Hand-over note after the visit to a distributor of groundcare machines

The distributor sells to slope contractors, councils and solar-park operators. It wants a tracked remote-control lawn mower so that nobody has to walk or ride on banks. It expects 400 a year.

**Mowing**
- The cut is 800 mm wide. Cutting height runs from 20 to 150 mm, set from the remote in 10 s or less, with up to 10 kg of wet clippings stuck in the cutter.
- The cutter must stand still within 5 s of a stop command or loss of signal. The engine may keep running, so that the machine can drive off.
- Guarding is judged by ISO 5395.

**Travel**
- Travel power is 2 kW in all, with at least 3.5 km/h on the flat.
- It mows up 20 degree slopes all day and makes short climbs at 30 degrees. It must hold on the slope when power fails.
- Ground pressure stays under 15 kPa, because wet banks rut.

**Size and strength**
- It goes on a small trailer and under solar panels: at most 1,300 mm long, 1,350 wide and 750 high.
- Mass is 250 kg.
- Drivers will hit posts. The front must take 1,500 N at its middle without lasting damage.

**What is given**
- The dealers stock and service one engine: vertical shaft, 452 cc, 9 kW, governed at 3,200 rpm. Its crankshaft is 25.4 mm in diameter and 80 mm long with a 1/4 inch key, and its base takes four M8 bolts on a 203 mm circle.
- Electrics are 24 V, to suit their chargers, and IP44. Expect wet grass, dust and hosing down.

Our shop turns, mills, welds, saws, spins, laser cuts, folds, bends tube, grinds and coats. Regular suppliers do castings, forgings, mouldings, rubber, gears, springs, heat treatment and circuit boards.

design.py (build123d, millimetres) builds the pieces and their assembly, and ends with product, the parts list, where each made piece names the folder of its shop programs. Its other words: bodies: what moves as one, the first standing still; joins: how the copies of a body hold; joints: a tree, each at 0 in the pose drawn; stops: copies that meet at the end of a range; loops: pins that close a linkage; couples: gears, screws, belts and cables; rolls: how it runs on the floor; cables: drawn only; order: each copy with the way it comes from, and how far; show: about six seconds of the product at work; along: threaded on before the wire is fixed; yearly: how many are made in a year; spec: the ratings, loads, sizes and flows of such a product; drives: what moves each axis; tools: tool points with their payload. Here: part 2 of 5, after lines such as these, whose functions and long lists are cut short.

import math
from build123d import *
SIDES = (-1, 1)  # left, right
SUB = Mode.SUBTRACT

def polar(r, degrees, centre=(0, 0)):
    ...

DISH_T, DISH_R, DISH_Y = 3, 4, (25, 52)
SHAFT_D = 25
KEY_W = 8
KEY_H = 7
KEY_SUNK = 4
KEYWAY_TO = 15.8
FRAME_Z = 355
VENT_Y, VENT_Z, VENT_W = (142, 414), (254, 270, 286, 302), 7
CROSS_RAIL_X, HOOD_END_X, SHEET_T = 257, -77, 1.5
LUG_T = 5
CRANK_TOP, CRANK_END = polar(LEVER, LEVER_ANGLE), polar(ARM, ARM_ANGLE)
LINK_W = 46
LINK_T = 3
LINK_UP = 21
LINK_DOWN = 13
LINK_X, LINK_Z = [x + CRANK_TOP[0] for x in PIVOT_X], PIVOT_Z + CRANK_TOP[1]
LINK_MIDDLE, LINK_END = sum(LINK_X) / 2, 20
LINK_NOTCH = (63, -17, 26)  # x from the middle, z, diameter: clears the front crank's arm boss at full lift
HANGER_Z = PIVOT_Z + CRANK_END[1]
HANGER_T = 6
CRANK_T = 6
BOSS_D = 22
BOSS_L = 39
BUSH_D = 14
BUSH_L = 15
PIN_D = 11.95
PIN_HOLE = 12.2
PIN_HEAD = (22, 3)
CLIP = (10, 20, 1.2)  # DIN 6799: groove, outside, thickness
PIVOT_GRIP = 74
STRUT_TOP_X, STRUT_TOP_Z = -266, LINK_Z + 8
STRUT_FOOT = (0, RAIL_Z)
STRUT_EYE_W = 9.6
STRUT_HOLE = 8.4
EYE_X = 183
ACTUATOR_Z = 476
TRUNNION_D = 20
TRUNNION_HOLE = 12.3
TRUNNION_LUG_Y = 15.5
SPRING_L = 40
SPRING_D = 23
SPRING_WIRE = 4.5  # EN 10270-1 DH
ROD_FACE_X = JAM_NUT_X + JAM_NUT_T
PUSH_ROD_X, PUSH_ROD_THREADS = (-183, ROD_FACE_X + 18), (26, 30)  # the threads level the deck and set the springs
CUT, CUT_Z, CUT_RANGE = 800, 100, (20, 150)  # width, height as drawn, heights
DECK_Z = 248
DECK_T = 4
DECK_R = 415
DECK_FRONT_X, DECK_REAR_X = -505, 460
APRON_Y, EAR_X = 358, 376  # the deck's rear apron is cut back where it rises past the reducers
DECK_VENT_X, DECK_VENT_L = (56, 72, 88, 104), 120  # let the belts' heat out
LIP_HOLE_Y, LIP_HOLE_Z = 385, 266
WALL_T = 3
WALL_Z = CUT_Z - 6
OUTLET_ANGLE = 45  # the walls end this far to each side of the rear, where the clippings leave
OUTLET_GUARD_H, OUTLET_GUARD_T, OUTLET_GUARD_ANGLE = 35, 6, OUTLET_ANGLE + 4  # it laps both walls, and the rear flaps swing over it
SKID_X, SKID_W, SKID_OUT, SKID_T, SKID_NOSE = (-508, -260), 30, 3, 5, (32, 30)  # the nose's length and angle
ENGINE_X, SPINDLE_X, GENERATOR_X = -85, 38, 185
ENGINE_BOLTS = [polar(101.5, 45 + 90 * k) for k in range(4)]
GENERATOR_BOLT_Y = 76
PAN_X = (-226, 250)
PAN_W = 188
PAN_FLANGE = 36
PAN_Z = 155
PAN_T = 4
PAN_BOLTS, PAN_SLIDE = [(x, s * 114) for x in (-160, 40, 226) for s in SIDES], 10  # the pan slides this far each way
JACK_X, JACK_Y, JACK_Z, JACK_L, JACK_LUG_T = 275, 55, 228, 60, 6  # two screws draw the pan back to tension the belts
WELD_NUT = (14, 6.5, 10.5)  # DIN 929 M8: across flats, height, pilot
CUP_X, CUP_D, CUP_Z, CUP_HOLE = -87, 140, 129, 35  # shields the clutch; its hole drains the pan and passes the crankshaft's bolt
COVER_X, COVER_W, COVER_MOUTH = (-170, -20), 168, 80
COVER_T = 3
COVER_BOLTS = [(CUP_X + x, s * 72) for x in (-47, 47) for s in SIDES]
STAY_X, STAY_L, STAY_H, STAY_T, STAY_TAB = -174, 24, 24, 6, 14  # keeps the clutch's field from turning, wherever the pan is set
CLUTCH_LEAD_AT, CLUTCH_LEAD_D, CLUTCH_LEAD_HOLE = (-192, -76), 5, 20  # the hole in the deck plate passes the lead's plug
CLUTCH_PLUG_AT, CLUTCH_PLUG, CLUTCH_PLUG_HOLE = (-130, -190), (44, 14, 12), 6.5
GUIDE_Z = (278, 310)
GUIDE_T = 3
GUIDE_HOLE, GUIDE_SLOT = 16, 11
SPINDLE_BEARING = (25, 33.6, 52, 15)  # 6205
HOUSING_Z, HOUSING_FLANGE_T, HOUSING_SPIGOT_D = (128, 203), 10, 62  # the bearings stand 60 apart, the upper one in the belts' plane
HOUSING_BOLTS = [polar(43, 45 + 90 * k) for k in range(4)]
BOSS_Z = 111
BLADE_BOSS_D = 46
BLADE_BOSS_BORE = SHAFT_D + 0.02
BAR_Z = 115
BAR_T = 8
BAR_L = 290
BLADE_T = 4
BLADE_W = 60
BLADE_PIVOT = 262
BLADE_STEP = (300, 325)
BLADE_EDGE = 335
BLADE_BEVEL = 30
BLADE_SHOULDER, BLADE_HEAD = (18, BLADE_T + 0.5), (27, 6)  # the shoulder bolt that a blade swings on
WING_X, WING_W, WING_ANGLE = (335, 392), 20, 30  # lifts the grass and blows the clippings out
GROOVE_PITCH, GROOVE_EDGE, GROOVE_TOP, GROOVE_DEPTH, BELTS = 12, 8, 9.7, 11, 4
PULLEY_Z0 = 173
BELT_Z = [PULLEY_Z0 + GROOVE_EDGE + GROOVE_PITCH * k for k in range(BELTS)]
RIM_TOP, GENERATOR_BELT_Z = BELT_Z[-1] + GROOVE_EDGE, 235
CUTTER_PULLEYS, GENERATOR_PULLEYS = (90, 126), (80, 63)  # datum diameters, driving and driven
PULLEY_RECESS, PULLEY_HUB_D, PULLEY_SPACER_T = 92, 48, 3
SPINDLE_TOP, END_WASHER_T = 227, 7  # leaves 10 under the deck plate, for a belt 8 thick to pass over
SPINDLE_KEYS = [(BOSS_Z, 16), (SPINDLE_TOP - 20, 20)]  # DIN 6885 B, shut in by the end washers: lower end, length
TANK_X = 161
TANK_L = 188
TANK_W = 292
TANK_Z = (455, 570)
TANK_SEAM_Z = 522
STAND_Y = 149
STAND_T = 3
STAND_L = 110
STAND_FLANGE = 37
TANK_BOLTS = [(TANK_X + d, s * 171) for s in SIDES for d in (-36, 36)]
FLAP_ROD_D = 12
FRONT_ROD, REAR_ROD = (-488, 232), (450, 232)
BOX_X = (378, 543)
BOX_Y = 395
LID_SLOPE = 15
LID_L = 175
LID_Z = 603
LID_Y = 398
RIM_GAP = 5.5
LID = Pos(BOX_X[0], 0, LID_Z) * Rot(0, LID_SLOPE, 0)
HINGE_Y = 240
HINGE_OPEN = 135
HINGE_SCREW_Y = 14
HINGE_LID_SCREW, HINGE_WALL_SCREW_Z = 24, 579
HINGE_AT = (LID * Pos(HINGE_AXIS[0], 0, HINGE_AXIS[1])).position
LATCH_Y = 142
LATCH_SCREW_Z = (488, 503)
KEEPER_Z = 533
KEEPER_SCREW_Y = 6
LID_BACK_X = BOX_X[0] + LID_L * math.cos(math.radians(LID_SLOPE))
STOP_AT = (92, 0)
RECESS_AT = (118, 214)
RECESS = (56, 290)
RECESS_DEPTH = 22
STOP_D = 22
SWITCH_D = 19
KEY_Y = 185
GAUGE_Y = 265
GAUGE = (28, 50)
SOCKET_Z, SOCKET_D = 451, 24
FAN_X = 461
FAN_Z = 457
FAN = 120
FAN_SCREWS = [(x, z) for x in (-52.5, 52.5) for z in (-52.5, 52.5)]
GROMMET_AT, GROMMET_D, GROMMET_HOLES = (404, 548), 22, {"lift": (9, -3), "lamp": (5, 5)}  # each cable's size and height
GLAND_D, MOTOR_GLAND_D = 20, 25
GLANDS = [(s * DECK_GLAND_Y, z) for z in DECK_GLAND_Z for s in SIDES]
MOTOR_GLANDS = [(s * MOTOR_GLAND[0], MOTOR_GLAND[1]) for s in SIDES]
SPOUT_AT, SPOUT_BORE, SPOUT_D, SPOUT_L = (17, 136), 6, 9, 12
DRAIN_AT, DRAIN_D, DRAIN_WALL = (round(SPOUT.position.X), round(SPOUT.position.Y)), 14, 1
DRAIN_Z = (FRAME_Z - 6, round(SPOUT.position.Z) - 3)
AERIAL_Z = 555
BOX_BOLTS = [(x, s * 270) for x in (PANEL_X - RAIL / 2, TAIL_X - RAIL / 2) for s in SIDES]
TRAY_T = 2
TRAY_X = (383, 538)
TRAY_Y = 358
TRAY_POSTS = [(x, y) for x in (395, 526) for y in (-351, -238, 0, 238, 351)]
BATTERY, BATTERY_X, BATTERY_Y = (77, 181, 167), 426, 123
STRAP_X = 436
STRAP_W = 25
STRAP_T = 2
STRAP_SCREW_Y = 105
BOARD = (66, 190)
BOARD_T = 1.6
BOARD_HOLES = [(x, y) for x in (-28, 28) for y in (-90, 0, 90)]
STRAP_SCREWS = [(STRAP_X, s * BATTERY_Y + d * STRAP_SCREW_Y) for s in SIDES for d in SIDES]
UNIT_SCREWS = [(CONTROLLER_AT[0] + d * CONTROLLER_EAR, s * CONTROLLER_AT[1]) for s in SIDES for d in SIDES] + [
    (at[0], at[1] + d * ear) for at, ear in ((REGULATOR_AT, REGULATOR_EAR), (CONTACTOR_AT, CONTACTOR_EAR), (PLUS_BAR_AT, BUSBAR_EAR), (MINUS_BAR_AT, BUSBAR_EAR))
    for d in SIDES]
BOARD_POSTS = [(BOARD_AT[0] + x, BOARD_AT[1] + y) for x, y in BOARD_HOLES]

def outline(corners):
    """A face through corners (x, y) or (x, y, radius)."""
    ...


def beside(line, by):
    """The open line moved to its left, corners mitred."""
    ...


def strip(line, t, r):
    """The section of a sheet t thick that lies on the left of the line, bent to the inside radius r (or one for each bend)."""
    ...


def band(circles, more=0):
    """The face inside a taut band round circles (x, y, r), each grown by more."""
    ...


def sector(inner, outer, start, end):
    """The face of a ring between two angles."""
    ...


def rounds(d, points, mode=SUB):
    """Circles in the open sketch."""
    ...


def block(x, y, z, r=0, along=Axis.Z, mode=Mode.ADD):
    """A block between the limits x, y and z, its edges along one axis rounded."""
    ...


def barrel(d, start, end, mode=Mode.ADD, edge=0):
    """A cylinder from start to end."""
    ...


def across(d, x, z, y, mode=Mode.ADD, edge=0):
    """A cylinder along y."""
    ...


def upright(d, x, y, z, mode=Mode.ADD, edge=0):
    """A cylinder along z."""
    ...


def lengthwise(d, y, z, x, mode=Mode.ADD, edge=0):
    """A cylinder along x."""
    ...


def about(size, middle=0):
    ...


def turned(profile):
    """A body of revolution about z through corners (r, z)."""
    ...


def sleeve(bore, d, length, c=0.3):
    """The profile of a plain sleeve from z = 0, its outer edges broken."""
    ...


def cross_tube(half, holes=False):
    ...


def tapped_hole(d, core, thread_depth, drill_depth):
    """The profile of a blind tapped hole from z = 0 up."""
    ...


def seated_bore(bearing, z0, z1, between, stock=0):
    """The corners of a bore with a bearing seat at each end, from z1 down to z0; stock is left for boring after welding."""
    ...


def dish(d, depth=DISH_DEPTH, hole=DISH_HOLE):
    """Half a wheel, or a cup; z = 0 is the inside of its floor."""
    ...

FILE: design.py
# ================================================================ Lift
def make_crank():
    with BuildPart() as p:
        corners = [(0, 0), CRANK_END, CRANK_TOP]
        with BuildSketch(Plane.XZ):
            add(band([(*c, 10) for c in corners]))
            rounds(BOSS_D + 12, corners, Mode.ADD)
            add(outline([(*c, 5) for c in beside(corners[2:] + corners + corners[:1], 10)[1:4]]), mode=SUB)
            rounds(BOSS_D + 0.3, corners)
        extrude(amount=CRANK_T / 2, both=True)
    return p.part


def crank_boss_profile(stock=0):
    r, bore, h, c = BOSS_D / 2, BUSH_D / 2 - stock, BOSS_L / 2, 0.4 + stock
    return [(bore + c, -h), (r - 0.5, -h), (r, 0.5 - h), (r, h - 0.5), (r - 0.5, h), (bore + c, h), (bore, h - c), (bore, c - h)]


def make_crank_boss():
    return turned(crank_boss_profile())


def make_bush():
    return turned(sleeve(12, BUSH_D, BUSH_L))


def clip_groove(grip):
    return -grip - 0.3 - CLIP[2], -grip - 0.2


def pin_profile(grip):
    """A headed pin from z = 0 down, grooved for its clip."""
    r, head, h, (far, groove) = PIN_D / 2, PIN_HEAD[0] / 2, PIN_HEAD[1], clip_groove(grip)
    return [(0, far - 3), (r - 0.8, far - 3), (r, far - 2.2), (r, far), (CLIP[0] / 2, far), (CLIP[0] / 2, groove), (r, groove), (r, 0), (head, 0),
            (head, h - 1), (head - 1, h), (0, h)]


def make_pivot_pin():
    return turned(pin_profile(PIVOT_GRIP))


def make_link_pin():
    return turned(pin_profile(LINK_W))


def trunnion_profile():
    r, h = TRUNNION_D / 2, TRUNNION_LUG_Y + LUG_T / 2 + 0.3
    return [(0, -h - 2), (r - 1, -h - 2), (r, -h - 1), (r, h), (r + 2, h), (r + 2, h + 2), (r + 1, h + 3), (0, h + 3)]


def make_trunnion():
    with BuildPart() as p:
        add(turned(trunnion_profile()))
        lengthwise(TRUNNION_HOLE, 0, 0, about(TRUNNION_D), SUB)
    return p.part


LINK_HOLES = [(s * (x - LINK_MIDDLE), z - LINK_Z, d) for x, z, d in ((LINK_X[0], LINK_Z, PIN_HOLE), (STRUT_TOP_X, STRUT_TOP_Z, STRUT_HOLE)) for s in SIDES]


def make_lift_link():
    """Alike from both ends, so that one piece serves both sides; the notches face inward."""
    with BuildPart() as p:
        with BuildSketch(Plane.YZ):
            add(strip([(LINK_W / 2, -LINK_DOWN), (LINK_W / 2, LINK_UP), (-LINK_W / 2, LINK_UP), (-LINK_W / 2, -LINK_DOWN)], LINK_T, LINK_T))
        extrude(amount=LINK_X[1] - LINK_MIDDLE + LINK_END, both=True)
        for x, z, d in LINK_HOLES:
            across(d, x, z, about(LINK_W), SUB)
        for s in SIDES:
            across(LINK_NOTCH[2], s * LINK_NOTCH[0], LINK_NOTCH[1], (-LINK_W / 2, 0), SUB)
    return p.part


def make_trunnion_lug():
    with BuildPart() as p:
        with BuildSketch(Plane.XZ):
            foot = LINK_Z + LINK_UP - ACTUATOR_Z
            add(outline([(-22, foot), (22, foot), (22, 19, 18), (-22, 19, 18)]))
            Circle(TRUNNION_D / 2 + 0.15, mode=SUB)
        extrude(amount=LUG_T / 2, both=True)
    return p.part


STRUT_SPACER = sleeve(STRUT_HOLE, 12, (LINK_W - STRUT_EYE_W) / 2 - LINK_T - 0.2)
STRUT_ANGLE = math.degrees(math.atan2(STRUT_TOP_Z - STRUT_FOOT[1], STRUT_FOOT[0] - STRUT_TOP_X))


def make_strut_spacer():
    return turned(STRUT_SPACER)


def make_push_rod():
    with BuildPart() as p:
        lengthwise(12, 0, 0, PUSH_ROD_X)
    return p.part


def make_float_spring():
    with BuildPart() as p:
        upright(SPRING_D, 0, 0, (0, SPRING_L))
        upright(SPRING_D - 2 * SPRING_WIRE, 0, 0, (0, SPRING_L), SUB)
    return p.part


def make_actuator_case():
    """The origin is the rear eye; the rod points to -x."""
    with BuildPart() as p:
        block((-45, -17), (-24, 24), (-21, 71), 18, Axis.X)  # gear case
        lengthwise(46, 0, 46, (-146, -40), edge=7)  # motor
        block((-138, -45), (-18, 18), (-19, 19), 7, Axis.X)  # tube
        block((-146, -138), (-19, 19), (-20, 20), 8, Axis.X)  # wiper cap
        for s in SIDES:
            block((-136, -47), about(3, s * 18), (-2, 2), mode=SUB)
        block((-17, 0), (-10, 10), (-10, 10))
        across(20, 0, 0, (-10, 10))
        with BuildSketch(Plane.YZ.offset(-24)), Locations((0, 25)):  # the seam of the gear case's cover, and its screws
            Rectangle(50, 94)
            RectangleRounded(46.8, 90.8, 17.4, mode=SUB)
        extrude(amount=0.8, mode=SUB)
        with BuildSketch(Plane.YZ.offset(-17)):
            rounds(6, [(s * y, z) for s in SIDES for y, z in ((15, -7), (18, 25), (15, 57))], Mode.ADD)
        extrude(amount=2)
        lengthwise(10, 0, 46, (-23, -17), SUB)  # socket
        lengthwise(20.2, 0, 0, (-146, -20), SUB)
        across(10.1, 0, 0, (-10, 10), SUB)
    return p.part


def make_actuator_plug():
    with BuildPart() as p:
        lengthwise(14, 0, 46, (-17, -7), edge=1.5)
        lengthwise(10, 0, 46, (-23, -17))
    return p.part


def make_actuator_rod():
    with BuildPart() as p:
        face = ROD_FACE_X - EYE_X
        lengthwise(20, 0, 0, (face, face + 160))
        lengthwise(12, 0, 0, (face, face + 24), SUB)
    return p.part


def make_strut_cylinder():
    with BuildPart() as p:
        lengthwise(18, 0, 0, (-180, -16), edge=3)
        block((-18, 0), about(STRUT_EYE_W), (-5, 5))
        across(17, 0, 0, about(STRUT_EYE_W))
        across(8.2, 0, 0, about(STRUT_EYE_W), SUB)
        lengthwise(8.1, 0, 0, (-180, -22), SUB)
    return p.part


def make_strut_rod():
    with BuildPart() as p:
        lengthwise(8, 0, 0, (5, 175))
        across(17, 0, 0, about(STRUT_EYE_W))
        across(8.2, 0, 0, about(STRUT_EYE_W), SUB)
    return p.part


# ================================================================ Deck and cutter
DECK_UNDER = DECK_Z - DECK_T
LIP_H = 30


def make_deck_plate():
    with BuildPart() as p:
        with BuildSketch(Plane.XZ):
            add(strip([(DECK_FRONT_X - DECK_T, DECK_Z + LIP_H), (DECK_FRONT_X - DECK_T, DECK_UNDER), (SPINDLE_X, DECK_UNDER)], DECK_T, DECK_T))
        extrude(amount=DECK_R, both=True)
        upright(2 * DECK_R, SPINDLE_X, 0, (DECK_UNDER, DECK_Z))
        block((SPINDLE_X, DECK_REAR_X), about(2 * APRON_Y), (DECK_UNDER, DECK_Z))
        block((EAR_X, DECK_REAR_X), about(2 * DECK_R), (DECK_UNDER, DECK_Z))
        for s in SIDES:
            lengthwise(10, s * LIP_HOLE_Y, LIP_HOLE_Z, (DECK_FRONT_X - DECK_T, DECK_FRONT_X), SUB)
        with BuildSketch(Plane.XY.offset(DECK_UNDER)):
            rounds(GENERATOR_PULLEYS[0] + 14, [(ENGINE_X, 0)], Mode.ADD)
            with Locations(*[(x, 0) for x in DECK_VENT_X]):
                SlotOverall(DECK_VENT_L, VENT_W, rotation=90)
            rounds(WELD_NUT[2], PAN_BOLTS, Mode.ADD)
            with Locations((GENERATOR_X, 0)):
                SlotCenterToCenter(14, GENERATOR_PULLEYS[1] + 11)
            with Locations(*[(GENERATOR_X, s * GENERATOR_BOLT_Y) for s in SIDES]):
                SlotCenterToCenter(14, 9)
            rounds(9, [(ENGINE_X + x, y) for x, y in ENGINE_BOLTS] + TANK_BOLTS, Mode.ADD)
            rounds(CLUTCH_LEAD_HOLE, [CLUTCH_LEAD_AT], Mode.ADD)
            rounds(CLUTCH_PLUG_HOLE, [CLUTCH_PLUG_AT], Mode.ADD)
        extrude(amount=DECK_T, mode=SUB)
    return p.part


def make_deck_wall():
    """One side of the cutting chamber."""
    with BuildPart() as p:
        front, half, centre = DECK_FRONT_X + DECK_T, (DECK_UNDER - WALL_Z) / 2, (SPINDLE_X, 0)
        with BuildSketch():
            with BuildLine():
                for r in (DECK_R, DECK_R - WALL_T):
                    Line((front, r), (SPINDLE_X, r))
                    CenterArc(centre, r, OUTLET_ANGLE, 90 - OUTLET_ANGLE)
                Line((front, DECK_R), (front, DECK_R - WALL_T))
                Line(polar(DECK_R, OUTLET_ANGLE, centre), polar(DECK_R - WALL_T, OUTLET_ANGLE, centre))
            make_face()
        extrude(amount=half, both=True)
        for s in SIDES:
            across(FLAP_ROD_D + 0.4, FRONT_ROD[0], s * (half - DECK_UNDER + FRONT_ROD[1]), (0, DECK_R), SUB)
    return p.part


def make_outlet_guard():  # carries the walls' rim across the outlet, between the blades and a foot
    with BuildPart() as p:
        with BuildSketch():
            add(sector(DECK_R, DECK_R + OUTLET_GUARD_T, -OUTLET_GUARD_ANGLE, OUTLET_GUARD_ANGLE))
        extrude(amount=OUTLET_GUARD_H / 2, both=True)
    return p.part


def make_front_guard():  # joins the walls at blade height, behind the front flaps
    return cross_tube(DECK_R - WALL_T)


def make_skid():
    with BuildPart() as p:
        with BuildSketch(Plane.XZ):
            heel = (SKID_X[0], WALL_Z - SKID_T)
            add(strip([polar(SKID_NOSE[0], 180 - SKID_NOSE[1], heel), heel, (SKID_X[1], heel[1])], SKID_T, SKID_T))
        extrude(amount=SKID_W / 2, both=True)
    return p.part


def make_flap_bracket():
    with BuildPart() as p:
        with BuildSketch(Plane.XZ):
            add(outline([(EAR_X, DECK_UNDER), (EAR_X, DECK_UNDER - 8), (DECK_REAR_X, DECK_UNDER - 32, 8), (DECK_REAR_X, DECK_UNDER)]))
            rounds(8.4, [REAR_ROD])
        extrude(amount=WALL_T / 2, both=True)
    return p.part


def make_jack_lug():
    with BuildPart() as p:
        with BuildSketch(Plane.YZ):
            half = JACK_Y + 16
            add(outline([(-half, DECK_UNDER), (-half, JACK_Z - 14, 10), (half, JACK_Z - 14, 10), (half, DECK_UNDER)]))
            rounds(9, [(s * JACK_Y, JACK_Z) for s in SIDES])
        extrude(amount=JACK_LUG_T / 2, both=True)
    return p.part


def make_hanger():
    with BuildPart() as p:
        with BuildSketch(Plane.XZ):
            foot = DECK_Z - HANGER_Z
            add(outline([(-30, foot), (30, foot), (15, 16, 15), (-15, 16, 15)]))
            Circle(PIN_HOLE / 2, mode=SUB)
        extrude(amount=HANGER_T / 2, both=True)
    return p.part


def make_belt_pan():
    """Shuts the belts off from the grass and carries the spindle; it goes up with the clutch and the belts in it, and the jack screws draw it back along its slots."""
    with BuildPart() as p:
        half, t, top = PAN_W / 2, PAN_T, DECK_UNDER
        with BuildSketch(Plane.YZ.offset(PAN_X[0])):
            add(strip([(-half - PAN_FLANGE, top - t), (-half, top - t), (-half, PAN_Z), (half, PAN_Z), (half, top - t), (half + PAN_FLANGE, top - t)], t, t))
        extrude(amount=PAN_X[1] - PAN_X[0])
        upright(HOUSING_SPIGOT_D + 0.3, SPINDLE_X, 0, (PAN_Z, PAN_Z + t), SUB)
        for x, y in HOUSING_BOLTS:
            upright(9, SPINDLE_X + x, y, (PAN_Z, PAN_Z + t), SUB)
        with BuildSketch(Plane.XY.offset(top - t)), Locations(*PAN_BOLTS):
            SlotCenterToCenter(2 * PAN_SLIDE, 9)
        extrude(amount=t, mode=SUB)
        with BuildSketch(Plane.XY.offset(PAN_Z)):
            rounds(CLINCH[6][0], COVER_BOLTS, Mode.ADD)
            rounds(CUP_D - 2 * DISH_T, [(CUP_X, 0)], Mode.ADD)
            with Locations((STAY_X, 0)):
                Rectangle(STAY_TAB + 0.3, STAY_T + 0.3)
        extrude(amount=t, mode=SUB)
    return p.part


def make_pan_cover():
    with BuildPart() as p:
        with BuildSketch():
            with Locations((sum(COVER_X) / 2, 0)):
                RectangleRounded(COVER_X[1] - COVER_X[0], COVER_W, 12)
            rounds(CUP_D + 0.3, [(CUP_X, 0)])
            with Locations((CUP_X, 0)):  # open towards the spindle housing
                Rectangle(CUP_D, COVER_MOUTH, align=(Align.MIN, Align.CENTER), mode=SUB)
            rounds(7, COVER_BOLTS)
        extrude(amount=COVER_T)
    return p.part


CUP_DEPTH = PAN_Z - CUP_Z - DISH_T


def make_clutch_cup():  # welded into the pan cover, its rim flush
    return dish(CUP_D, CUP_DEPTH, CUP_HOLE)


def make_clutch_stay():  # its tab stands in the pan's floor
    with BuildPart() as p:
        with BuildSketch(Plane.XZ):
            half = [(STAY_TAB / 2, 0.5 - PAN_T), (STAY_TAB / 2, 0), (STAY_L / 2, 0), (STAY_L / 2, STAY_H, 5)]
            add(outline(half + [(-x, *rest) for x, *rest in half[::-1]]))
        extrude(amount=STAY_T / 2, both=True)
    return p.part


def make_cable_guide():  # takes the pull of the lift loops off the engine's terminals; the cables go in from the side, lugs and plugs on
    with BuildPart() as p:
        with BuildSketch(Plane.YZ):
            add(outline([(-26, DECK_Z), (26, DECK_Z), (18, GUIDE_Z[1] + 15, 8), (-18, GUIDE_Z[1] + 15, 8)]))
            rounds(GUIDE_HOLE, [(0, z) for z in GUIDE_Z])
            with Locations(*[(0, z) for z in GUIDE_Z]):
                Rectangle(30, GUIDE_SLOT, align=(Align.MAX, Align.CENTER), mode=SUB)
        extrude(amount=GUIDE_T / 2, both=True)
    return p.part


def make_pan_end():
    with BuildPart() as p:
        with BuildSketch(Plane.YZ):
            half, z = PAN_W / 2 - PAN_T, PAN_Z + PAN_T
            add(outline([(-half, z, PAN_T), (half, z, PAN_T), (half, DECK_UNDER - 1), (-half, DECK_UNDER - 1)]))
            rounds(WELD_NUT[2], [(s * JACK_Y, JACK_Z) for s in SIDES])  # the rear one takes the jack nuts; in the front one they let air in
        extrude(amount=PAN_T / 2, both=True)
    return p.part


def spindle_housing_profile():
    (z0, z1), r, flange = HOUSING_Z, HOUSING_SPIGOT_D / 2, 54
    return [(r + 2, z0), (r + 3, z0 + 1), (r + 3, PAN_Z - HOUSING_FLANGE_T), (flange - 1, PAN_Z - HOUSING_FLANGE_T), (flange, PAN_Z - HOUSING_FLANGE_T + 1),
            (flange, PAN_Z),
            (r, PAN_Z), (r, z1 - 0.5), (r - 0.5, z1)] + seated_bore(SPINDLE_BEARING, z0, z1, 46)


def make_spindle_housing():
    with BuildPart() as p:
        add(turned(spindle_housing_profile()))
        for x, y in HOUSING_BOLTS:
            upright(8, x, y, (HOUSING_Z[0], PAN_Z), SUB)
    return p.part


SPINDLE_Z, SPINDLE_TAP, SPINDLE_DRILL = (BOSS_Z + 1, SPINDLE_TOP - 1), 25, 31
SPINDLE_SEATS = [(z + length / 2, length + KEY_W) for z, length in SPINDLE_KEYS]  # middle, length: they run out at the ends, so that each key bears all along
SPINDLE_SPACER = sleeve(SHAFT_D + 0.2, 33, HOUSING_Z[1] - HOUSING_Z[0] - 2 * SPINDLE_BEARING[3])
PULLEY_SPACER = sleeve(SHAFT_D + 0.2, 33, PULLEY_SPACER_T)


def spindle_profile():
    r, (z0, z1) = SHAFT_D / 2, SPINDLE_Z
    return [(0, z0), (r - 0.8, z0), (r, z0 + 0.8), (r, z1 - 0.8), (r - 0.8, z1), (0, z1)]


def make_spindle():
    with BuildPart() as p:
        add(turned(spindle_profile()))
        tapped = tapped_hole(10, 8.5, SPINDLE_TAP, SPINDLE_DRILL)
        for z, way in zip(SPINDLE_Z, (1, -1)):
            add(turned([(r, z + way * depth) for r, depth in tapped]), mode=SUB)
        for z, length in SPINDLE_SEATS:
            with BuildSketch(Plane.YZ.offset(SHAFT_D / 2 - KEY_SUNK)), Locations((0, z)):
                SlotOverall(length, KEY_W, rotation=90)
            extrude(amount=KEY_H, mode=SUB)
    return p.part


SUNK_HEAD = (22.4, 6.2)  # ISO 10642 M10
SPINDLE_WASHER = sleeve(10.5, 34, END_WASHER_T)[:-1] + [(SUNK_HEAD[0] / 2, END_WASHER_T), (5.25, END_WASHER_T + 5.25 - SUNK_HEAD[0] / 2)]


def make_spindle_washer():
    return turned(SPINDLE_WASHER)


def make_spindle_spacer():
    return turned(SPINDLE_SPACER)


def make_pulley_spacer():
    return turned(PULLEY_SPACER)


def groove_floor(datum):
    """Half the width of an SPZ groove's floor: 34 degrees up to a datum diameter of 80, 38 above."""
    return round(GROOVE_TOP / 2 - GROOVE_DEPTH * math.tan(math.radians(17 if datum <= 80 else 19)), 2)


def grooved_rim(datum, grooves):
    r, top, floor = datum / 2 + 2, GROOVE_TOP / 2, groove_floor(datum)
    return [c for z in grooves for c in ((r, z - top), (r - GROOVE_DEPTH, z - floor), (r - GROOVE_DEPTH, z + floor), (r, z + top))]


PULLEY_WEB_Z = HOUSING_Z[1] + PULLEY_SPACER_T


def spindle_pulley_profile(grooves=()):
    r, hub, recess, bore, c = CUTTER_PULLEYS[1] / 2 + 2, PULLEY_HUB_D / 2, PULLEY_RECESS / 2, BLADE_BOSS_BORE / 2, 0.5
    return [(recess + c, PULLEY_Z0), (r - c, PULLEY_Z0), (r, PULLEY_Z0 + c), *grooved_rim(CUTTER_PULLEYS[1], grooves), (r, RIM_TOP - c), (r - c, RIM_TOP),
            (hub, RIM_TOP), (hub, SPINDLE_TOP - c), (hub - c, SPINDLE_TOP), (bore + c, SPINDLE_TOP), (bore, SPINDLE_TOP - c), (bore, PULLEY_WEB_Z + c),
            (bore + c, PULLEY_WEB_Z), (recess, PULLEY_WEB_Z), (recess, PULLEY_Z0 + c)]

def make_spindle_pulley():  # dished over the housing
    with BuildPart() as p:
        add(turned(spindle_pulley_profile(BELT_Z)))
        block((0, KEYWAY_TO), about(KEY_W), (PULLEY_WEB_Z, SPINDLE_TOP), mode=SUB)
    return p.part


def blade_boss_profile(stock=0):
    r, bore, top, c = BLADE_BOSS_D / 2, BLADE_BOSS_BORE / 2 - stock, HOUSING_Z[0], 0.5 + stock
    return [(bore + c, BOSS_Z), (r - 0.5, BOSS_Z), (r, BOSS_Z + 0.5), (r, BAR_Z + BAR_T), (r + 3, BAR_Z + BAR_T), (r + 3, top - 1), (16.5, top - 1),
            (16.5, top),
            (bore + c, top), (bore, top - c), (bore, BOSS_Z + c)]


def make_blade_boss():  # its rim keeps grass off the lower bearing
    with BuildPart() as p:
        add(turned(blade_boss_profile()))
        block((0, KEYWAY_TO), about(KEY_W), (BOSS_Z, HOUSING_Z[0]), mode=SUB)
    return p.part


def make_blade_bar():
    with BuildPart() as p:
        with BuildSketch(Plane.XY.offset(BAR_Z)):
            half = [(0, -45, 200), (BAR_L, -BLADE_W / 2, 10), (BAR_L, BLADE_W / 2, 10)]
            add(outline(half + [(-x, -y, r) for x, y, r in half]))
            Circle(BLADE_BOSS_D / 2 + 0.15, mode=SUB)
            rounds(12.5, [(s * BLADE_PIVOT, 0) for s in SIDES])
        extrude(amount=BAR_T)
    return p.part


BLADE_TIP = math.sqrt((CUT / 2) ** 2 - (BLADE_W / 2) ** 2)
BLADE_ROOT, BLADE_ROOT_Z = BLADE_PIVOT - BLADE_W / 2, BAR_Z - (BLADE_SHOULDER[1] + BLADE_T) / 2


def make_blade(sharp=True):  # its own pull holds it out; on a stone it swings back under the bar
    with BuildPart() as p:
        with BuildSketch(Plane.XZ):
            add(strip([(BLADE_PIVOT, BLADE_ROOT_Z), (BLADE_STEP[0], BLADE_ROOT_Z), (BLADE_STEP[1], CUT_Z), (BLADE_TIP, CUT_Z)], BLADE_T, 3 * BLADE_T))
        extrude(amount=BLADE_W / 2, both=True)
        upright(BLADE_W, BLADE_PIVOT, 0, (BLADE_ROOT_Z, BLADE_ROOT_Z + BLADE_T))
        with BuildSketch(Plane.YZ.offset(WING_X[0])):
            heel = (BLADE_W / 2 + 5, CUT_Z)
            add(strip([(0, CUT_Z), heel, polar(WING_W, WING_ANGLE, heel)], BLADE_T, 3 * BLADE_T))
        extrude(amount=WING_X[1] - WING_X[0])
        upright(BLADE_SHOULDER[0] + 0.4, BLADE_PIVOT, 0, (CUT_Z, BAR_Z), SUB)
        if sharp:
            run = BLADE_T / math.tan(math.radians(BLADE_BEVEL))
            with BuildSketch(Plane.YZ.offset(BLADE_EDGE)):
                add(outline([(-BLADE_W / 2, CUT_Z), (run - BLADE_W / 2, CUT_Z + BLADE_T), (-BLADE_W / 2, CUT_Z + BLADE_T)]))
            extrude(amount=CUT / 2 - BLADE_EDGE, mode=SUB)
    return p.part


def make_tank_stand():
    with BuildPart() as p:
        with BuildSketch(Plane.YZ):
            add(strip([(STAND_Y + STAND_FLANGE, TANK_SEAM_Z), (STAND_Y, TANK_SEAM_Z), (STAND_Y, DECK_Z), (STAND_Y + STAND_FLANGE, DECK_Z)], STAND_T, STAND_T))
        extrude(amount=STAND_L / 2, both=True)
        for x, y in TANK_BOLTS[2:]:
            upright(9, x - TANK_X, y, (DECK_Z, TANK_SEAM_Z), SUB)
        block((-30, 30), (STAND_Y, STAND_Y + STAND_T), (DECK_Z + 45, TANK_Z[0] - 15), 12, Axis.Y, SUB)
    return p.part


# ================================================================ Engine, clutch, generator, belts and tank (bought; z = 0 is the deck's top, for clutch, pulleys and tank the floor)
CRANK_D, CRANK_L, CRANK_KEY = 25.4, 80.2, 6.35  # 1 x 3-5/32 inch crankshaft, 1/4 inch key, 7/16-20 end thread
CRANK_KEY_Z, CRANK_KEY_L = -42, 64
CRANK_BORE, CRANK_KEYWAY = CRANK_D + 0.02, (CRANK_KEY, 16)
CRANK_BOLT = (11.11, 44.45, 16.7, 11.1)  # 7/16-20 x 1-3/4 socket head: diameter, length, head, its height
PULLEY_TOP = DECK_UNDER - 1
CLUTCH_D, CLUTCH_Z = 108, (134, 219)  # the ends of its hub, which the crankshaft's bolt clamps against the generator drive pulley
CLUTCH_HUB_D, CLUTCH_BEARING_D, CLUTCH_SEAT_Z = 40, 62, CLUTCH_Z[0] + 12  # the bolt's head bears on the seat
ARMATURE_Z, ARMATURE_GAP = (166, 171), 0.4
BRAKE_R, BRAKE_T, BRAKE_Z = (50, 60), 3, ARMATURE_Z[1] + ARMATURE_GAP
BRAKE_ARC, BRAKE_LEG = (80, 280), 30  # the shoe is open towards the belts
TAB_REACH, TAB_SLOT = (64, 92), STAY_T + 3  # the field's slotted tab lies loosely round the stay
CLUTCH_OUTLET = (-26, -65, 169)
COWL_Z, INTAKE_D, INTAKE_Z = (150, 243), 206, 262
GENERATOR_SHAFT, GENERATOR_KEY_Z, GENERATOR_PULLEY_Z = 17, -14, GENERATOR_BELT_Z - 12
PUMP_Y, PUMP_Z, PUMP_SPIGOT = -122, 95, 36
SOLENOID_AT, SOLENOID_Z = (-40, 187), (85, 145)
ENGINE_PLUG_X, ENGINE_PLUG_Y, ENGINE_PLUG_Z = (30, 70), -118, 34
TAIL_PIPE_D, TAIL_PIPE_BORE, TAIL_PIPE_R = 26, 23, 40
TAIL_PIPE_AT, TAIL_PIPE_RISE, TAIL_PIPE_L = (-120, 235, 200), 80, 70  # blows level out of the open side, between lift link and hoop at every cut
GENERATOR_PLUG_AT = (75, 42)


def make_crankcase():
    with BuildPart() as p:
        upright(236, 0, 0, (0, 24))
        upright(216, 0, 0, (20, COWL_Z[0]))
        block((-265, -90), (-48, 48), (48, 140), 14, Axis.X)  # cylinder
        for k in range(12):
            block((-125 - 12 * k, -122 - 12 * k), (-68, 68), (34, COWL_Z[0]), 12, Axis.X)
        block((-312, -265), (-58, 58), (44, 144), 14, None)  # rocker cover
        barrel(68, (20, 90, 62), (45, 165, 62), edge=5)  # oil filter
        barrel(18, (75, -65, 50), (112, -97, 92))  # dipstick
        upright(196, 0, 0, (22, COWL_Z[0] - 10), SUB)
        lengthwise(85, 0, 94, (-245, -80), SUB)
        upright(CRANK_D + 0.1, 0, 0, (0, COWL_Z[0]), SUB)
        for x, y in ENGINE_BOLTS:
            upright(8, x, y, (0, 20), SUB)
    return p.part


def make_crankshaft():
    with BuildPart() as p:
        upright(CRANK_D, 0, 0, (-CRANK_L, 200))
        upright(32, 0, 0, (PULLEY_TOP - DECK_Z, -0.3))
        upright(130, 0, 0, (22.3, 45))
        upright(130, 0, 0, (115, COWL_Z[0] - 10.3))
        upright(200, 0, 0, (COWL_Z[0] + 12, 200))  # flywheel
        with BuildSketch(Plane.XY.offset(200)), PolarLocations(75, 12):
            Rectangle(45, 3)
        extrude(amount=28)
        with BuildSketch(Plane.YZ.offset(CRANK_D / 2 - CRANK_KEY / 2)), Locations((0, CRANK_KEY_Z)):
            SlotOverall(CRANK_KEY_L, CRANK_KEY, rotation=90)
        extrude(amount=CRANK_KEY, mode=SUB)
        upright(11.11, 0, 0, (-CRANK_L, 30 - CRANK_L), SUB)
    return p.part


def make_engine_cowl():
    def plan(z, shrink):
        return Pos(0, 0, z) * outline([(150 - shrink, -158 + shrink, 140 - shrink), (150 - shrink, 158 - shrink, 140 - shrink),
                (-285 + shrink, 135 - shrink, 70 - shrink), (-285 + shrink, -150 + shrink, 60 - shrink)])
    with BuildPart() as p:
        z0, z1 = COWL_Z
        loft([plan(z0, 0), plan(z1 - 40, 2), plan(z1 - 24, 5), plan(z1 - 12, 11), plan(z1 - 4, 20), plan(z1, 34)], ruled=True)
        loft([plan(z0 + 3, 6), plan(z1 - 36, 9), plan(z1 - 8, 28)], ruled=True, mode=SUB)
        upright(170, 0, 0, COWL_Z, SUB)
        with BuildSketch(Plane.XY.offset(z0)):  # skirt
            add(plan(0, 0))
            add(plan(0, 4), mode=SUB)
            Rectangle(600, 400, align=(Align.MAX, Align.CENTER), mode=SUB)
        extrude(amount=-40)
    return p.part


def make_intake_ring():
    with BuildPart() as p:
        z0 = COWL_Z[1]
        add(turned([(84, z0), (INTAKE_D / 2 + 5, z0), (INTAKE_D / 2, INTAKE_Z, 6), (84, INTAKE_Z, 2)]))
        with BuildSketch(Plane.XY.offset(z0)):
            add(outline([(72, -66), (135, -45, 10), (135, 45, 10), (72, 66)]))
            Circle(90, mode=SUB)
        extrude(amount=INTAKE_Z - z0 - 3)
    return p.part


def make_intake_screen():
    with BuildPart() as p:
        with BuildSketch(Plane.XY.offset(INTAKE_Z - 6)):
            for r in (84, 73, 62, 51, 40):
                Circle(r)
                Circle(r - 5, mode=SUB)
        extrude(amount=3)
        with BuildSketch(Plane.XY.offset(INTAKE_Z - 6)):
            Circle(28)
            with PolarLocations(54, 16):
                Rectangle(56, 3)
        extrude(amount=6)
    return p.part


def make_fuel_pump():  # worked by the crankcase's pulses; it feeds the carburettor on any slope
    with BuildPart() as p:
        across(48, 0, PUMP_Z, (-134, -110), edge=3)
        across(24, 0, PUMP_Z, (-112, -100))
        lengthwise(8, PUMP_Y, PUMP_Z, about(2 * PUMP_SPIGOT))
        upright(216, 0, 0, (20, COWL_Z[0]), SUB)
    return p.part


def make_silencer():
    with BuildPart() as p:
        block((-250, -95), (170, 260), (60, 215), 18, None)
        across(34, -225, 100, (68, 180))
        for y in (195, 215, 235):  # stiffening beads
            block((-228, -117), about(8, y), (211, 218), 3, None)
        root = Vector(TAIL_PIPE_AT)
        with BuildLine() as tail_pipe:
            FilletPolyline(root, root + (0, 0, TAIL_PIPE_RISE), root + (0, TAIL_PIPE_L, TAIL_PIPE_RISE), radius=TAIL_PIPE_R)
        with BuildSketch(Plane(root)):
            Circle(TAIL_PIPE_D / 2)
            Circle(TAIL_PIPE_BORE / 2, mode=SUB)
        sweep(path=tail_pipe.wire())
        for z in range(80, 221, 35):  # wire guard
            with BuildSketch(Plane.XY.offset(z)), Locations((-172.5, 215)):
                RectangleRounded(175, 110, 22)
                RectangleRounded(167, 102, 18, mode=SUB)
            extrude(amount=4)
        for x in (-215, -130):
            block(about(4, x), (257, 268), (80, 224))
    return p.part


def make_air_filter():
    with BuildPart() as p:
        block((-255, -125), (-205, -125), (55, COWL_Z[0]), 12, None)
        across(44, -190, 95, (-130, -68))  # carburettor
        block((-122, -88), (-160, -140), (105, 145), 2)  # choke servo
        block((-130, -120), (-156, -144), (110, 140))
    return p.part


def make_starter():
    with BuildPart() as p:
        upright(66, -40, 135, (35, COWL_Z[0]))
        fillet(p.edges().group_by(Axis.Z)[0], 6)
        upright(216, 0, 0, (20, COWL_Z[0]), SUB)
        barrel(10, (-40, 160, 70), (-40, 182, 70))  # terminal
    return p.part


def make_start_solenoid():  # switches the starter's cable; one stud takes the cable, the other stands on the starter's terminal
    with BuildPart() as p:
        x, y = SOLENOID_AT
        upright(36, x, y, SOLENOID_Z, edge=3)
        block(about(20, x), (160, y), (SOLENOID_Z[0] + 20, SOLENOID_Z[1] - 5))
        for s in SIDES:
            upright(6, x, y + 9 * s, (75, SOLENOID_Z[0]))
        upright(66, x, 135, SOLENOID_Z, SUB)
    return p.part


def make_engine_plug():  # keyed, six ways, on its bracket
    with BuildPart() as p:
        block(ENGINE_PLUG_X, about(26, ENGINE_PLUG_Y), about(16, ENGINE_PLUG_Z), 3, Axis.X)
        block(about(16, sum(ENGINE_PLUG_X) / 2), (ENGINE_PLUG_Y, -80), about(4, ENGINE_PLUG_Z))
        upright(216, 0, 0, (20, COWL_Z[0]), SUB)
    return p.part


def make_generator_plug():  # angled and keyed, three phases
    with BuildPart() as p:
        x, z = GENERATOR_PLUG_AT
        block((55, x + 12), (-13, 13), about(26, z), 4, Axis.X)
        across(20, x, z, (0, 24), edge=2)
        upright(124, 0, 0, (0, 135), SUB)
    return p.part


def make_generator_body():
    with BuildPart() as p:
        with BuildSketch():
            Circle(62)
            SlotCenterToCenter(2 * GENERATOR_BOLT_Y, 26, rotation=90)
            rounds(9, [(0, s * GENERATOR_BOLT_Y) for s in SIDES])
        extrude(amount=10)
        upright(124, 0, 0, (2, 135), edge=8)
        with BuildSketch(Plane.XY.offset(132)), PolarLocations(38, 18):
            SlotOverall(26, 5)
        extrude(amount=3, mode=SUB)
        upright(82, 0, 0, (20, 110), SUB)
        upright(GENERATOR_SHAFT + 0.1, 0, 0, (0, 120), SUB)
    return p.part


def make_generator_rotor():
    with BuildPart() as p:
        bottom = GENERATOR_PULLEY_Z + 1 - DECK_Z
        upright(GENERATOR_SHAFT, 0, 0, (bottom, 119))
        upright(22, 0, 0, (PULLEY_TOP - DECK_Z, -0.3))
        upright(81, 0, 0, (20.3, 109.7))
        with BuildSketch(Plane.YZ.offset(GENERATOR_SHAFT / 2 - 3)), Locations((0, GENERATOR_KEY_Z)):
            SlotOverall(14, 5, rotation=90)
        extrude(amount=5, mode=SUB)
        upright(8, 0, 0, (bottom, bottom + 20), SUB)
    return p.part


def pulley(datum, bore, key, z, grooves):
    """A catalogue SPZ pulley, any boss below its rim; key is the keyway's width and its reach from the axis."""
    with BuildPart() as p:
        r, rim = datum / 2 + 2, grooves[0] - GROOVE_EDGE
        boss = [(bore / 2 + 10, z[0]), (bore / 2 + 10, rim)] * (z[0] < rim)
        add(turned([(bore / 2, z[0]), *boss, (r, rim), *grooved_rim(datum, grooves), (r, z[1]), (bore / 2, z[1])]))
        block((0, key[1]), about(key[0]), z, mode=SUB)
    return p.part


# The blade clutch is one unit of three parts, its pulley towards the engine. With current the armature is drawn down on the rotor, as here;
# without, its leaf springs lift it against the brake shoe
def make_clutch_rotor():  # keyed to the crankshaft
    with BuildPart() as p:
        (z0, z1), r, hub, pole, face = CLUTCH_Z, CLUTCH_D / 2, CLUTCH_HUB_D / 2, CLUTCH_BEARING_D / 2 - 0.5, ARMATURE_Z[0]
        add(turned([(0, z0), (hub, z0), (hub, z0 + 13), (pole, z0 + 13), (pole, face - 5), (r - 3.5, face - 5), (r - 3.5, z0 + 8), (r, z0 + 8), (r, face),
                (hub, face), (hub, z1), (CRANK_BORE / 2 + 1, z1), (CRANK_BORE / 2, z1 - 1), (CRANK_BORE / 2, face), (0, face)]))
        upright(CRANK_BOLT[0] + 0.9, 0, 0, CLUTCH_Z, SUB)
        upright(CRANK_BOLT[2] + 2.3, 0, 0, (z0, CLUTCH_SEAT_Z), SUB)
        block((0, CRANK_KEYWAY[1]), about(CRANK_KEYWAY[0]), (face, z1), mode=SUB)
    return p.part


def make_engine_pulley():  # the clutch's output, with the armature and its springs; it runs on sealed ball bearings on the rotor's hub
    r, rim, bore, pole, (z0, z1) = CLUTCH_D / 2, CUTTER_PULLEYS[0] / 2 + 2, CLUTCH_HUB_D / 2 + 0.05, CLUTCH_BEARING_D / 2, ARMATURE_Z
    return turned([(pole, z0), (r, z0), (r, z1), (rim - 3, z1), (rim - 3, PULLEY_Z0), (rim, PULLEY_Z0), *grooved_rim(CUTTER_PULLEYS[0], BELT_Z), (rim, RIM_TOP),
            (pole, RIM_TOP), (pole, CLUTCH_Z[1] - 2), (bore, CLUTCH_Z[1] - 2), (bore, PULLEY_Z0), (pole, PULLEY_Z0)])


def make_clutch_field():  # the coil on its own bearing, and on two legs the brake shoe with the tab
    with BuildPart() as p:
        z0, top, r, bore, pole = CLUTCH_Z[0], ARMATURE_Z[0] - 5.5, CLUTCH_D / 2 - 4, CLUTCH_HUB_D / 2 + 0.05, CLUTCH_BEARING_D / 2
        add(turned([(bore, z0), (r, z0), (r, top), (pole, top), (pole, z0 + 12), (bore, z0 + 12)]))
        for start in (BRAKE_ARC[0], BRAKE_ARC[1] - BRAKE_LEG):
            extrude(Pos(0, 0, z0) * sector(pole, BRAKE_R[1], start, start + BRAKE_LEG), 5)
            extrude(Pos(0, 0, z0) * sector(BRAKE_R[1] - BRAKE_T, BRAKE_R[1], start, start + BRAKE_LEG), BRAKE_Z - z0)
        extrude(Pos(0, 0, BRAKE_Z) * sector(*BRAKE_R, *BRAKE_ARC), BRAKE_T)
        block((-TAB_REACH[1], -BRAKE_R[0] - 1), about(TAB_SLOT + 22), (BRAKE_Z, BRAKE_Z + BRAKE_T), 4)
        block((-TAB_REACH[1], -TAB_REACH[0]), about(TAB_SLOT), (BRAKE_Z, BRAKE_Z + BRAKE_T), mode=SUB)
        x, y, z = CLUTCH_OUTLET
        block((x, x + 20), (y - 5, BRAKE_T - BRAKE_R[1]), about(10, z), 2, Axis.X)  # the lead's outlet
    return p.part


def make_clutch_plug():  # a mated pair, on a push-in foot
    with BuildPart() as p:
        length, width, height = CLUTCH_PLUG
        block(about(length), about(width), (0, height), 2, Axis.X)
        r = CLUTCH_PLUG_HOLE / 2
        add(turned([(0, -DECK_T - 4), (r - 1, -DECK_T - 4), (r + 0.5, -DECK_T - 0.2), (r - 0.1, -DECK_T - 0.2), (r - 0.1, 0), (0, 0)]))
        block(about(2), about(width), (-DECK_T - 4, 0), mode=SUB)
    return p.part


def make_generator_drive_pulley():
    return pulley(GENERATOR_PULLEYS[0], CRANK_BORE, CRANK_KEYWAY, (CLUTCH_Z[1], PULLEY_TOP), [GENERATOR_BELT_Z])


def make_generator_pulley():
    return pulley(GENERATOR_PULLEYS[1], GENERATOR_SHAFT + 0.02, (5, 10.8), (GENERATOR_PULLEY_Z, PULLEY_TOP), [GENERATOR_BELT_Z])


def v_belt(x, datums):
    """XPZ: 9.7 wide and 8 thick."""
    wheels, top = [(ENGINE_X, 0, datums[0] / 2), (x, 0, datums[1] / 2)], GROOVE_TOP / 2
    slope = (top - groove_floor(datums[0])) / GROOVE_DEPTH
    section = [(top + slope / 2, 2.5), (top - 8 * slope, -6)]
    with BuildPart() as p:
        loft([Pos(0, 0, -top) * band(wheels, 2), Pos(0, 0, top) * band(wheels, 2)], ruled=True)
        loft([Pos(0, 0, z) * band(wheels, more) for z, more in [(-z, more) for z, more in section] + section[::-1]], ruled=True, mode=SUB)
    return p.part


def make_cutter_belt():
    return v_belt(SPINDLE_X, CUTTER_PULLEYS)


def make_generator_belt():
    return v_belt(GENERATOR_X, GENERATOR_PULLEYS)


TANK_NECK_D, TANK_GAUGE_Y = 44, 100
OUTLET_AT, OUTLET_Z, TAP_L = (-55, -110), TANK_Z[0] - 16, 30


def make_tank():
    with BuildPart() as p:
        x, y = about(TANK_L), about(TANK_W)
        block(x, y, TANK_Z, 14, None)
        block(about(TANK_L - 50), about(TANK_W - 50), (TANK_Z[1] - 8, TANK_Z[1] + 4), 3.5, None)
        with BuildSketch(Plane.XY.offset(TANK_SEAM_Z)):
            RectangleRounded(TANK_L + 16, TANK_W + 16, 20)
            RectangleRounded(STAND_L + 20, 2 * TANK_BOLTS[2][1] + 26, 14)
            rounds(9, [(bx - TANK_X, by) for bx, by in TANK_BOLTS])
        extrude(amount=2)
        upright(TANK_NECK_D, 0, 0, (TANK_Z[1], TANK_Z[1] + 18))
        upright(10, *OUTLET_AT, (OUTLET_Z, TANK_Z[0] + 1))
        block(about(TANK_L - 2), about(TANK_W - 2), (TANK_Z[0] + 1, TANK_Z[1] - 1), 13, None, SUB)
        upright(TANK_NECK_D - 4, 0, 0, (TANK_Z[1] - 2, TANK_Z[1] + 18), SUB)
        upright(6, *OUTLET_AT, (OUTLET_Z, TANK_Z[0] + 2), SUB)
    return p.part


def make_tank_cap():
    with BuildPart() as p:
        with BuildSketch():
            Circle(36)
            with PolarLocations(42, 8):
                Circle(10, mode=SUB)
        extrude(amount=17)
        upright(TANK_NECK_D, 0, 0, (0, 11), SUB)
    return p.part


def make_fuel_tap():
    with BuildPart() as p:
        upright(18, 0, 0, (-20, 0), edge=2)
        upright(8, 0, 0, (-TAP_L, 0))
        across(14, 0, -10, (-15, 0))
        block((-2, 2), (-24, -14), (-26, 0), 2, Axis.X)
        upright(5, 0, 0, (-TAP_L, 0), SUB)
    return p.part


def make_fuel_gauge():
    with BuildPart() as p:
        block((-32, 32), (-14, 14), (0, 7), 5)
        block((-22, 22), (-7, 7), (5, 7), 3, mode=SUB)
    return p.part


# ================================================================ Electrical box
def rim_z(x):
    """The height of the box's rim, which lies RIM_GAP under the lid's top."""
    return LID_Z - RIM_GAP / math.cos(math.radians(LID_SLOPE)) - (x - BOX_X[0]) * math.tan(math.radians(LID_SLOPE))


HINGE_SCREWS_Y = [s * HINGE_Y + d * HINGE_SCREW_Y for s in SIDES for d in SIDES]
KEEPER_SCREWS_Y = [s * LATCH_Y + d * KEEPER_SCREW_Y for s in SIDES for d in SIDES]
CLINCH = {5: (6.35, 8.7, 2), 6: (8.75, 11.1, 4)}  # hole, body, height
STANDOFF_D = 4.2  # M3


def make_box_shell():
    with BuildPart() as p:
        (x0, x1), t = BOX_X, SHEET_T
        with BuildSketch(Plane.XZ):
            add(strip([(x0, FRAME_Z), (x1, FRAME_Z), (x1, rim_z(x1))], t, t))
        extrude(amount=BOX_Y, both=True)
        with BuildSketch(Plane.YZ.offset(x1 - t)):
            rounds(SOCKET_D + 0.4, [(0, SOCKET_Z)], Mode.ADD)
            rounds(4.5, [(s * LATCH_Y, z) for s in SIDES for z in LATCH_SCREW_Z], Mode.ADD)
        extrude(amount=t, mode=SUB)
        with BuildSketch(Plane.XY.offset(FRAME_Z)):
            rounds(6, BOX_BOLTS, Mode.ADD)
            rounds(DRAIN_D + 0.2, [DRAIN_AT], Mode.ADD)
        extrude(amount=t, mode=SUB)
    return p.part


def make_box_front_wall():
    with BuildPart() as p:
        z0, z1 = FRAME_Z + SHEET_T, rim_z(BOX_X[0] + SHEET_T)
        with BuildSketch(Plane.YZ.offset(BOX_X[0])):
            add(outline([(-BOX_Y, z0), (BOX_Y, z0), (BOX_Y, z1), (-BOX_Y, z1)]))
            rounds(GLAND_D + 0.4, GLANDS)
            rounds(MOTOR_GLAND_D + 0.4, MOTOR_GLANDS)
            rounds(6.5, [(0, AERIAL_Z)])
            rounds(CLINCH[5][0], [(y, HINGE_WALL_SCREW_Z) for y in HINGE_SCREWS_Y])
        extrude(amount=SHEET_T)
    return p.part


def end_wall(grille):
    with BuildPart() as p:
        x0, x1, z = BOX_X[0] + SHEET_T, BOX_X[1] - SHEET_T, FRAME_Z + SHEET_T
        with BuildSketch(Plane.XZ):
            add(outline([(x0, z), (x1, z, SHEET_T), (x1, rim_z(x1)), (x0, rim_z(x0))]))
            rounds(GROMMET_D, [GROMMET_AT])
            rounds(4.5, [(FAN_X + x, FAN_Z + z) for x, z in FAN_SCREWS])
            if grille:
                for r in (20, 31, 42, 53):
                    gap = math.degrees(5.5 / r)
                    for k in range(4):
                        SlotArc(Edge.make_three_point_arc(*[polar(r, 90 * k + a, (FAN_X, FAN_Z)) for a in (gap, 45, 90 - gap)]), 7, mode=SUB)
            else:
                rounds(FAN - 6, [(FAN_X, FAN_Z)])
        extrude(amount=SHEET_T / 2, both=True)
    return p.part


def make_left_end_wall():
    return end_wall(grille=True)


def make_right_end_wall():
    return end_wall(grille=False)


def make_lid():
    """Drawn with its top level; the front edge is at x = 0."""
    with BuildPart() as p:
        t, sides_to = SHEET_T, LID_L - 7
        with BuildSketch(Plane.XZ):
            add(strip([polar(35, LID_SLOPE - 90, (LID_L, 0)), (LID_L, 0), (0, 0)], t, t))
        extrude(amount=LID_Y - 2 * t, both=True)
        with BuildSketch(Plane.YZ):
            add(strip([(LID_Y, -18), (LID_Y, 0), (-LID_Y, 0), (-LID_Y, -18)], t, t))
        extrude(amount=sides_to)
        with BuildSketch():
            rounds(STOP_D + 0.4, [STOP_AT], Mode.ADD)
            rounds(5.5, [(HINGE_LID_SCREW, y) for y in HINGE_SCREWS_Y], Mode.ADD)
            with Locations(RECESS_AT):
                RectangleRounded(*RECESS, 2)
        extrude(amount=-t, mode=SUB)
        for y in KEEPER_SCREWS_Y:
            barrel(3.4, *[(LID.inverse() * Pos(LID_BACK_X + d, y, KEEPER_Z - 2)).position for d in (-3, 1)], SUB)
    return p.part


def make_recess():
    """The sunken switch panel under the lid's window; its corners and its rim are welded tight."""
    with BuildPart() as p:
        t, x, y, floor = SHEET_T, RECESS[0] / 2 + 2 * SHEET_T, RECESS[1] / 2 + 2 * SHEET_T, -RECESS_DEPTH - SHEET_T
        with BuildSketch(Plane.XZ):
            add(strip([(-x, -t), (-x, floor), (x, floor), (x, -t)], t, t))
        extrude(amount=y - 2 * t - 1, both=True)
        with BuildSketch(Plane.YZ):
            add(strip([(-y, -t), (-y, floor), (y, floor), (y, -t)], t, t))
        extrude(amount=x - 2 * t - 1, both=True)
        for s in SIDES:  # the walls meet at the corners
            block(about(t, s * (x - t / 2)), about(2 * (y - t - 0.2)), (floor + 2 * t + 1, -t))
            block(about(2 * (x - t - 0.2)), about(t, s * (y - t / 2)), (floor + 2 * t + 1, -t))
        with BuildSketch(Plane.XY.offset(floor)):
            rounds(SWITCH_D + 0.3, [(0, KEY_Y - RECESS_AT[1])], Mode.ADD)
            rounds(SPOUT_BORE, [SPOUT_AT], Mode.ADD)
            with Locations((0, GAUGE_Y - RECESS_AT[1])):
                Rectangle(GAUGE[0] + 0.4, GAUGE[1] + 0.4)
        extrude(amount=t, mode=SUB)
    return p.part


DRAIN_SPOUT = sleeve(SPOUT_BORE, SPOUT_D, SPOUT_L)


def make_drain_spout():
    return turned(DRAIN_SPOUT)


def make_drain_pipe():
    return make_ring(DRAIN_D - 2 * DRAIN_WALL, DRAIN_D, DRAIN_Z[1] - DRAIN_Z[0])


def make_lid_seal():
    with BuildPart() as p:
        block((0, LID_L - 2.5), about(2 * BOX_Y), (-SHEET_T - 6, -SHEET_T))
        block((9, LID_L - 11), about(2 * BOX_Y - 18), (-SHEET_T - 6, -SHEET_T), mode=SUB)
    return p.part


def make_mounting_plate():
    with BuildPart() as p:
        with BuildSketch():
            with Locations((sum(TRAY_X) / 2, 0)):
                RectangleRounded(TRAY_X[1] - TRAY_X[0], 2 * TRAY_Y, 4)
            rounds(5.5, TRAY_POSTS)
            rounds(CLINCH[5][0], STRAP_SCREWS + UNIT_SCREWS)
            rounds(STANDOFF_D, BOARD_POSTS)
            rounds(DRAIN_D + 10, [DRAIN_AT])
        extrude(amount=TRAY_T)
    return p.part


def make_battery_tray():
    with BuildPart() as p:
        half = BATTERY[0] / 2 + SHEET_T + 0.3
        with BuildSketch(Plane.XZ):
            add(strip([(-half, 22), (-half, 0), (half, 0), (half, 22)], SHEET_T, SHEET_T))
        extrude(amount=BATTERY[1] / 2 - 5, both=True)
        block(about(STRAP_W, STRAP_X - BATTERY_X), about(2 * STRAP_SCREW_Y + 16), (0, SHEET_T))
        for s in SIDES:
            upright(5.5, STRAP_X - BATTERY_X, s * STRAP_SCREW_Y, (0, SHEET_T), SUB)
    return p.part


STRAP_HALF = [(STRAP_SCREW_Y + 8, 0), (BATTERY[1] / 2 + 0.2, 0), (BATTERY[1] / 2 + 0.2, BATTERY[2])]
STRAP_LINE = [(-y, z) for y, z in STRAP_HALF] + STRAP_HALF[::-1]


def make_battery_strap():
    with BuildPart() as p:
        with BuildSketch(Plane.YZ):
            add(strip(STRAP_LINE, STRAP_T, STRAP_T))
        extrude(amount=STRAP_W / 2, both=True)
        for s in SIDES:
            upright(5.5, 0, s * STRAP_SCREW_Y, (0, STRAP_T), SUB)
    return p.part


def make_control_board():
    with BuildPart() as p:
        with BuildSketch():
            Rectangle(*BOARD)
            rounds(3.2, BOARD_HOLES)
        extrude(amount=BOARD_T)
    return p.part


# ---- Bought fittings
def make_hinge_wall_leaf():
    """The origin is on the pin; the heels stop the lid."""
    with BuildPart() as p:
        wall, screw = BOX_X[0] - HINGE_AT.X, HINGE_WALL_SCREW_Z - HINGE_AT.Z
        block((wall - 6, wall), (-25, 25), (screw - 10, -12), 3, Axis.X)
        for s in SIDES:
            y = about(12, s * 19)
            block((wall - 6, wall - 1), y, (-14, 0))
            across(12, 0, 0, y)
            stop = HINGE_OPEN - LID_SLOPE
            extrude(Plane.XZ.offset(-s * 19) * outline([(0, 0), polar(13, stop), polar(12, stop + 25), polar(6, stop + 70)]), 6, both=True)
            lengthwise(5.5, s * HINGE_SCREW_Y, screw, (wall - 6, wall), SUB)
        across(5, 0, 0, (-25, 25))
    return p.part
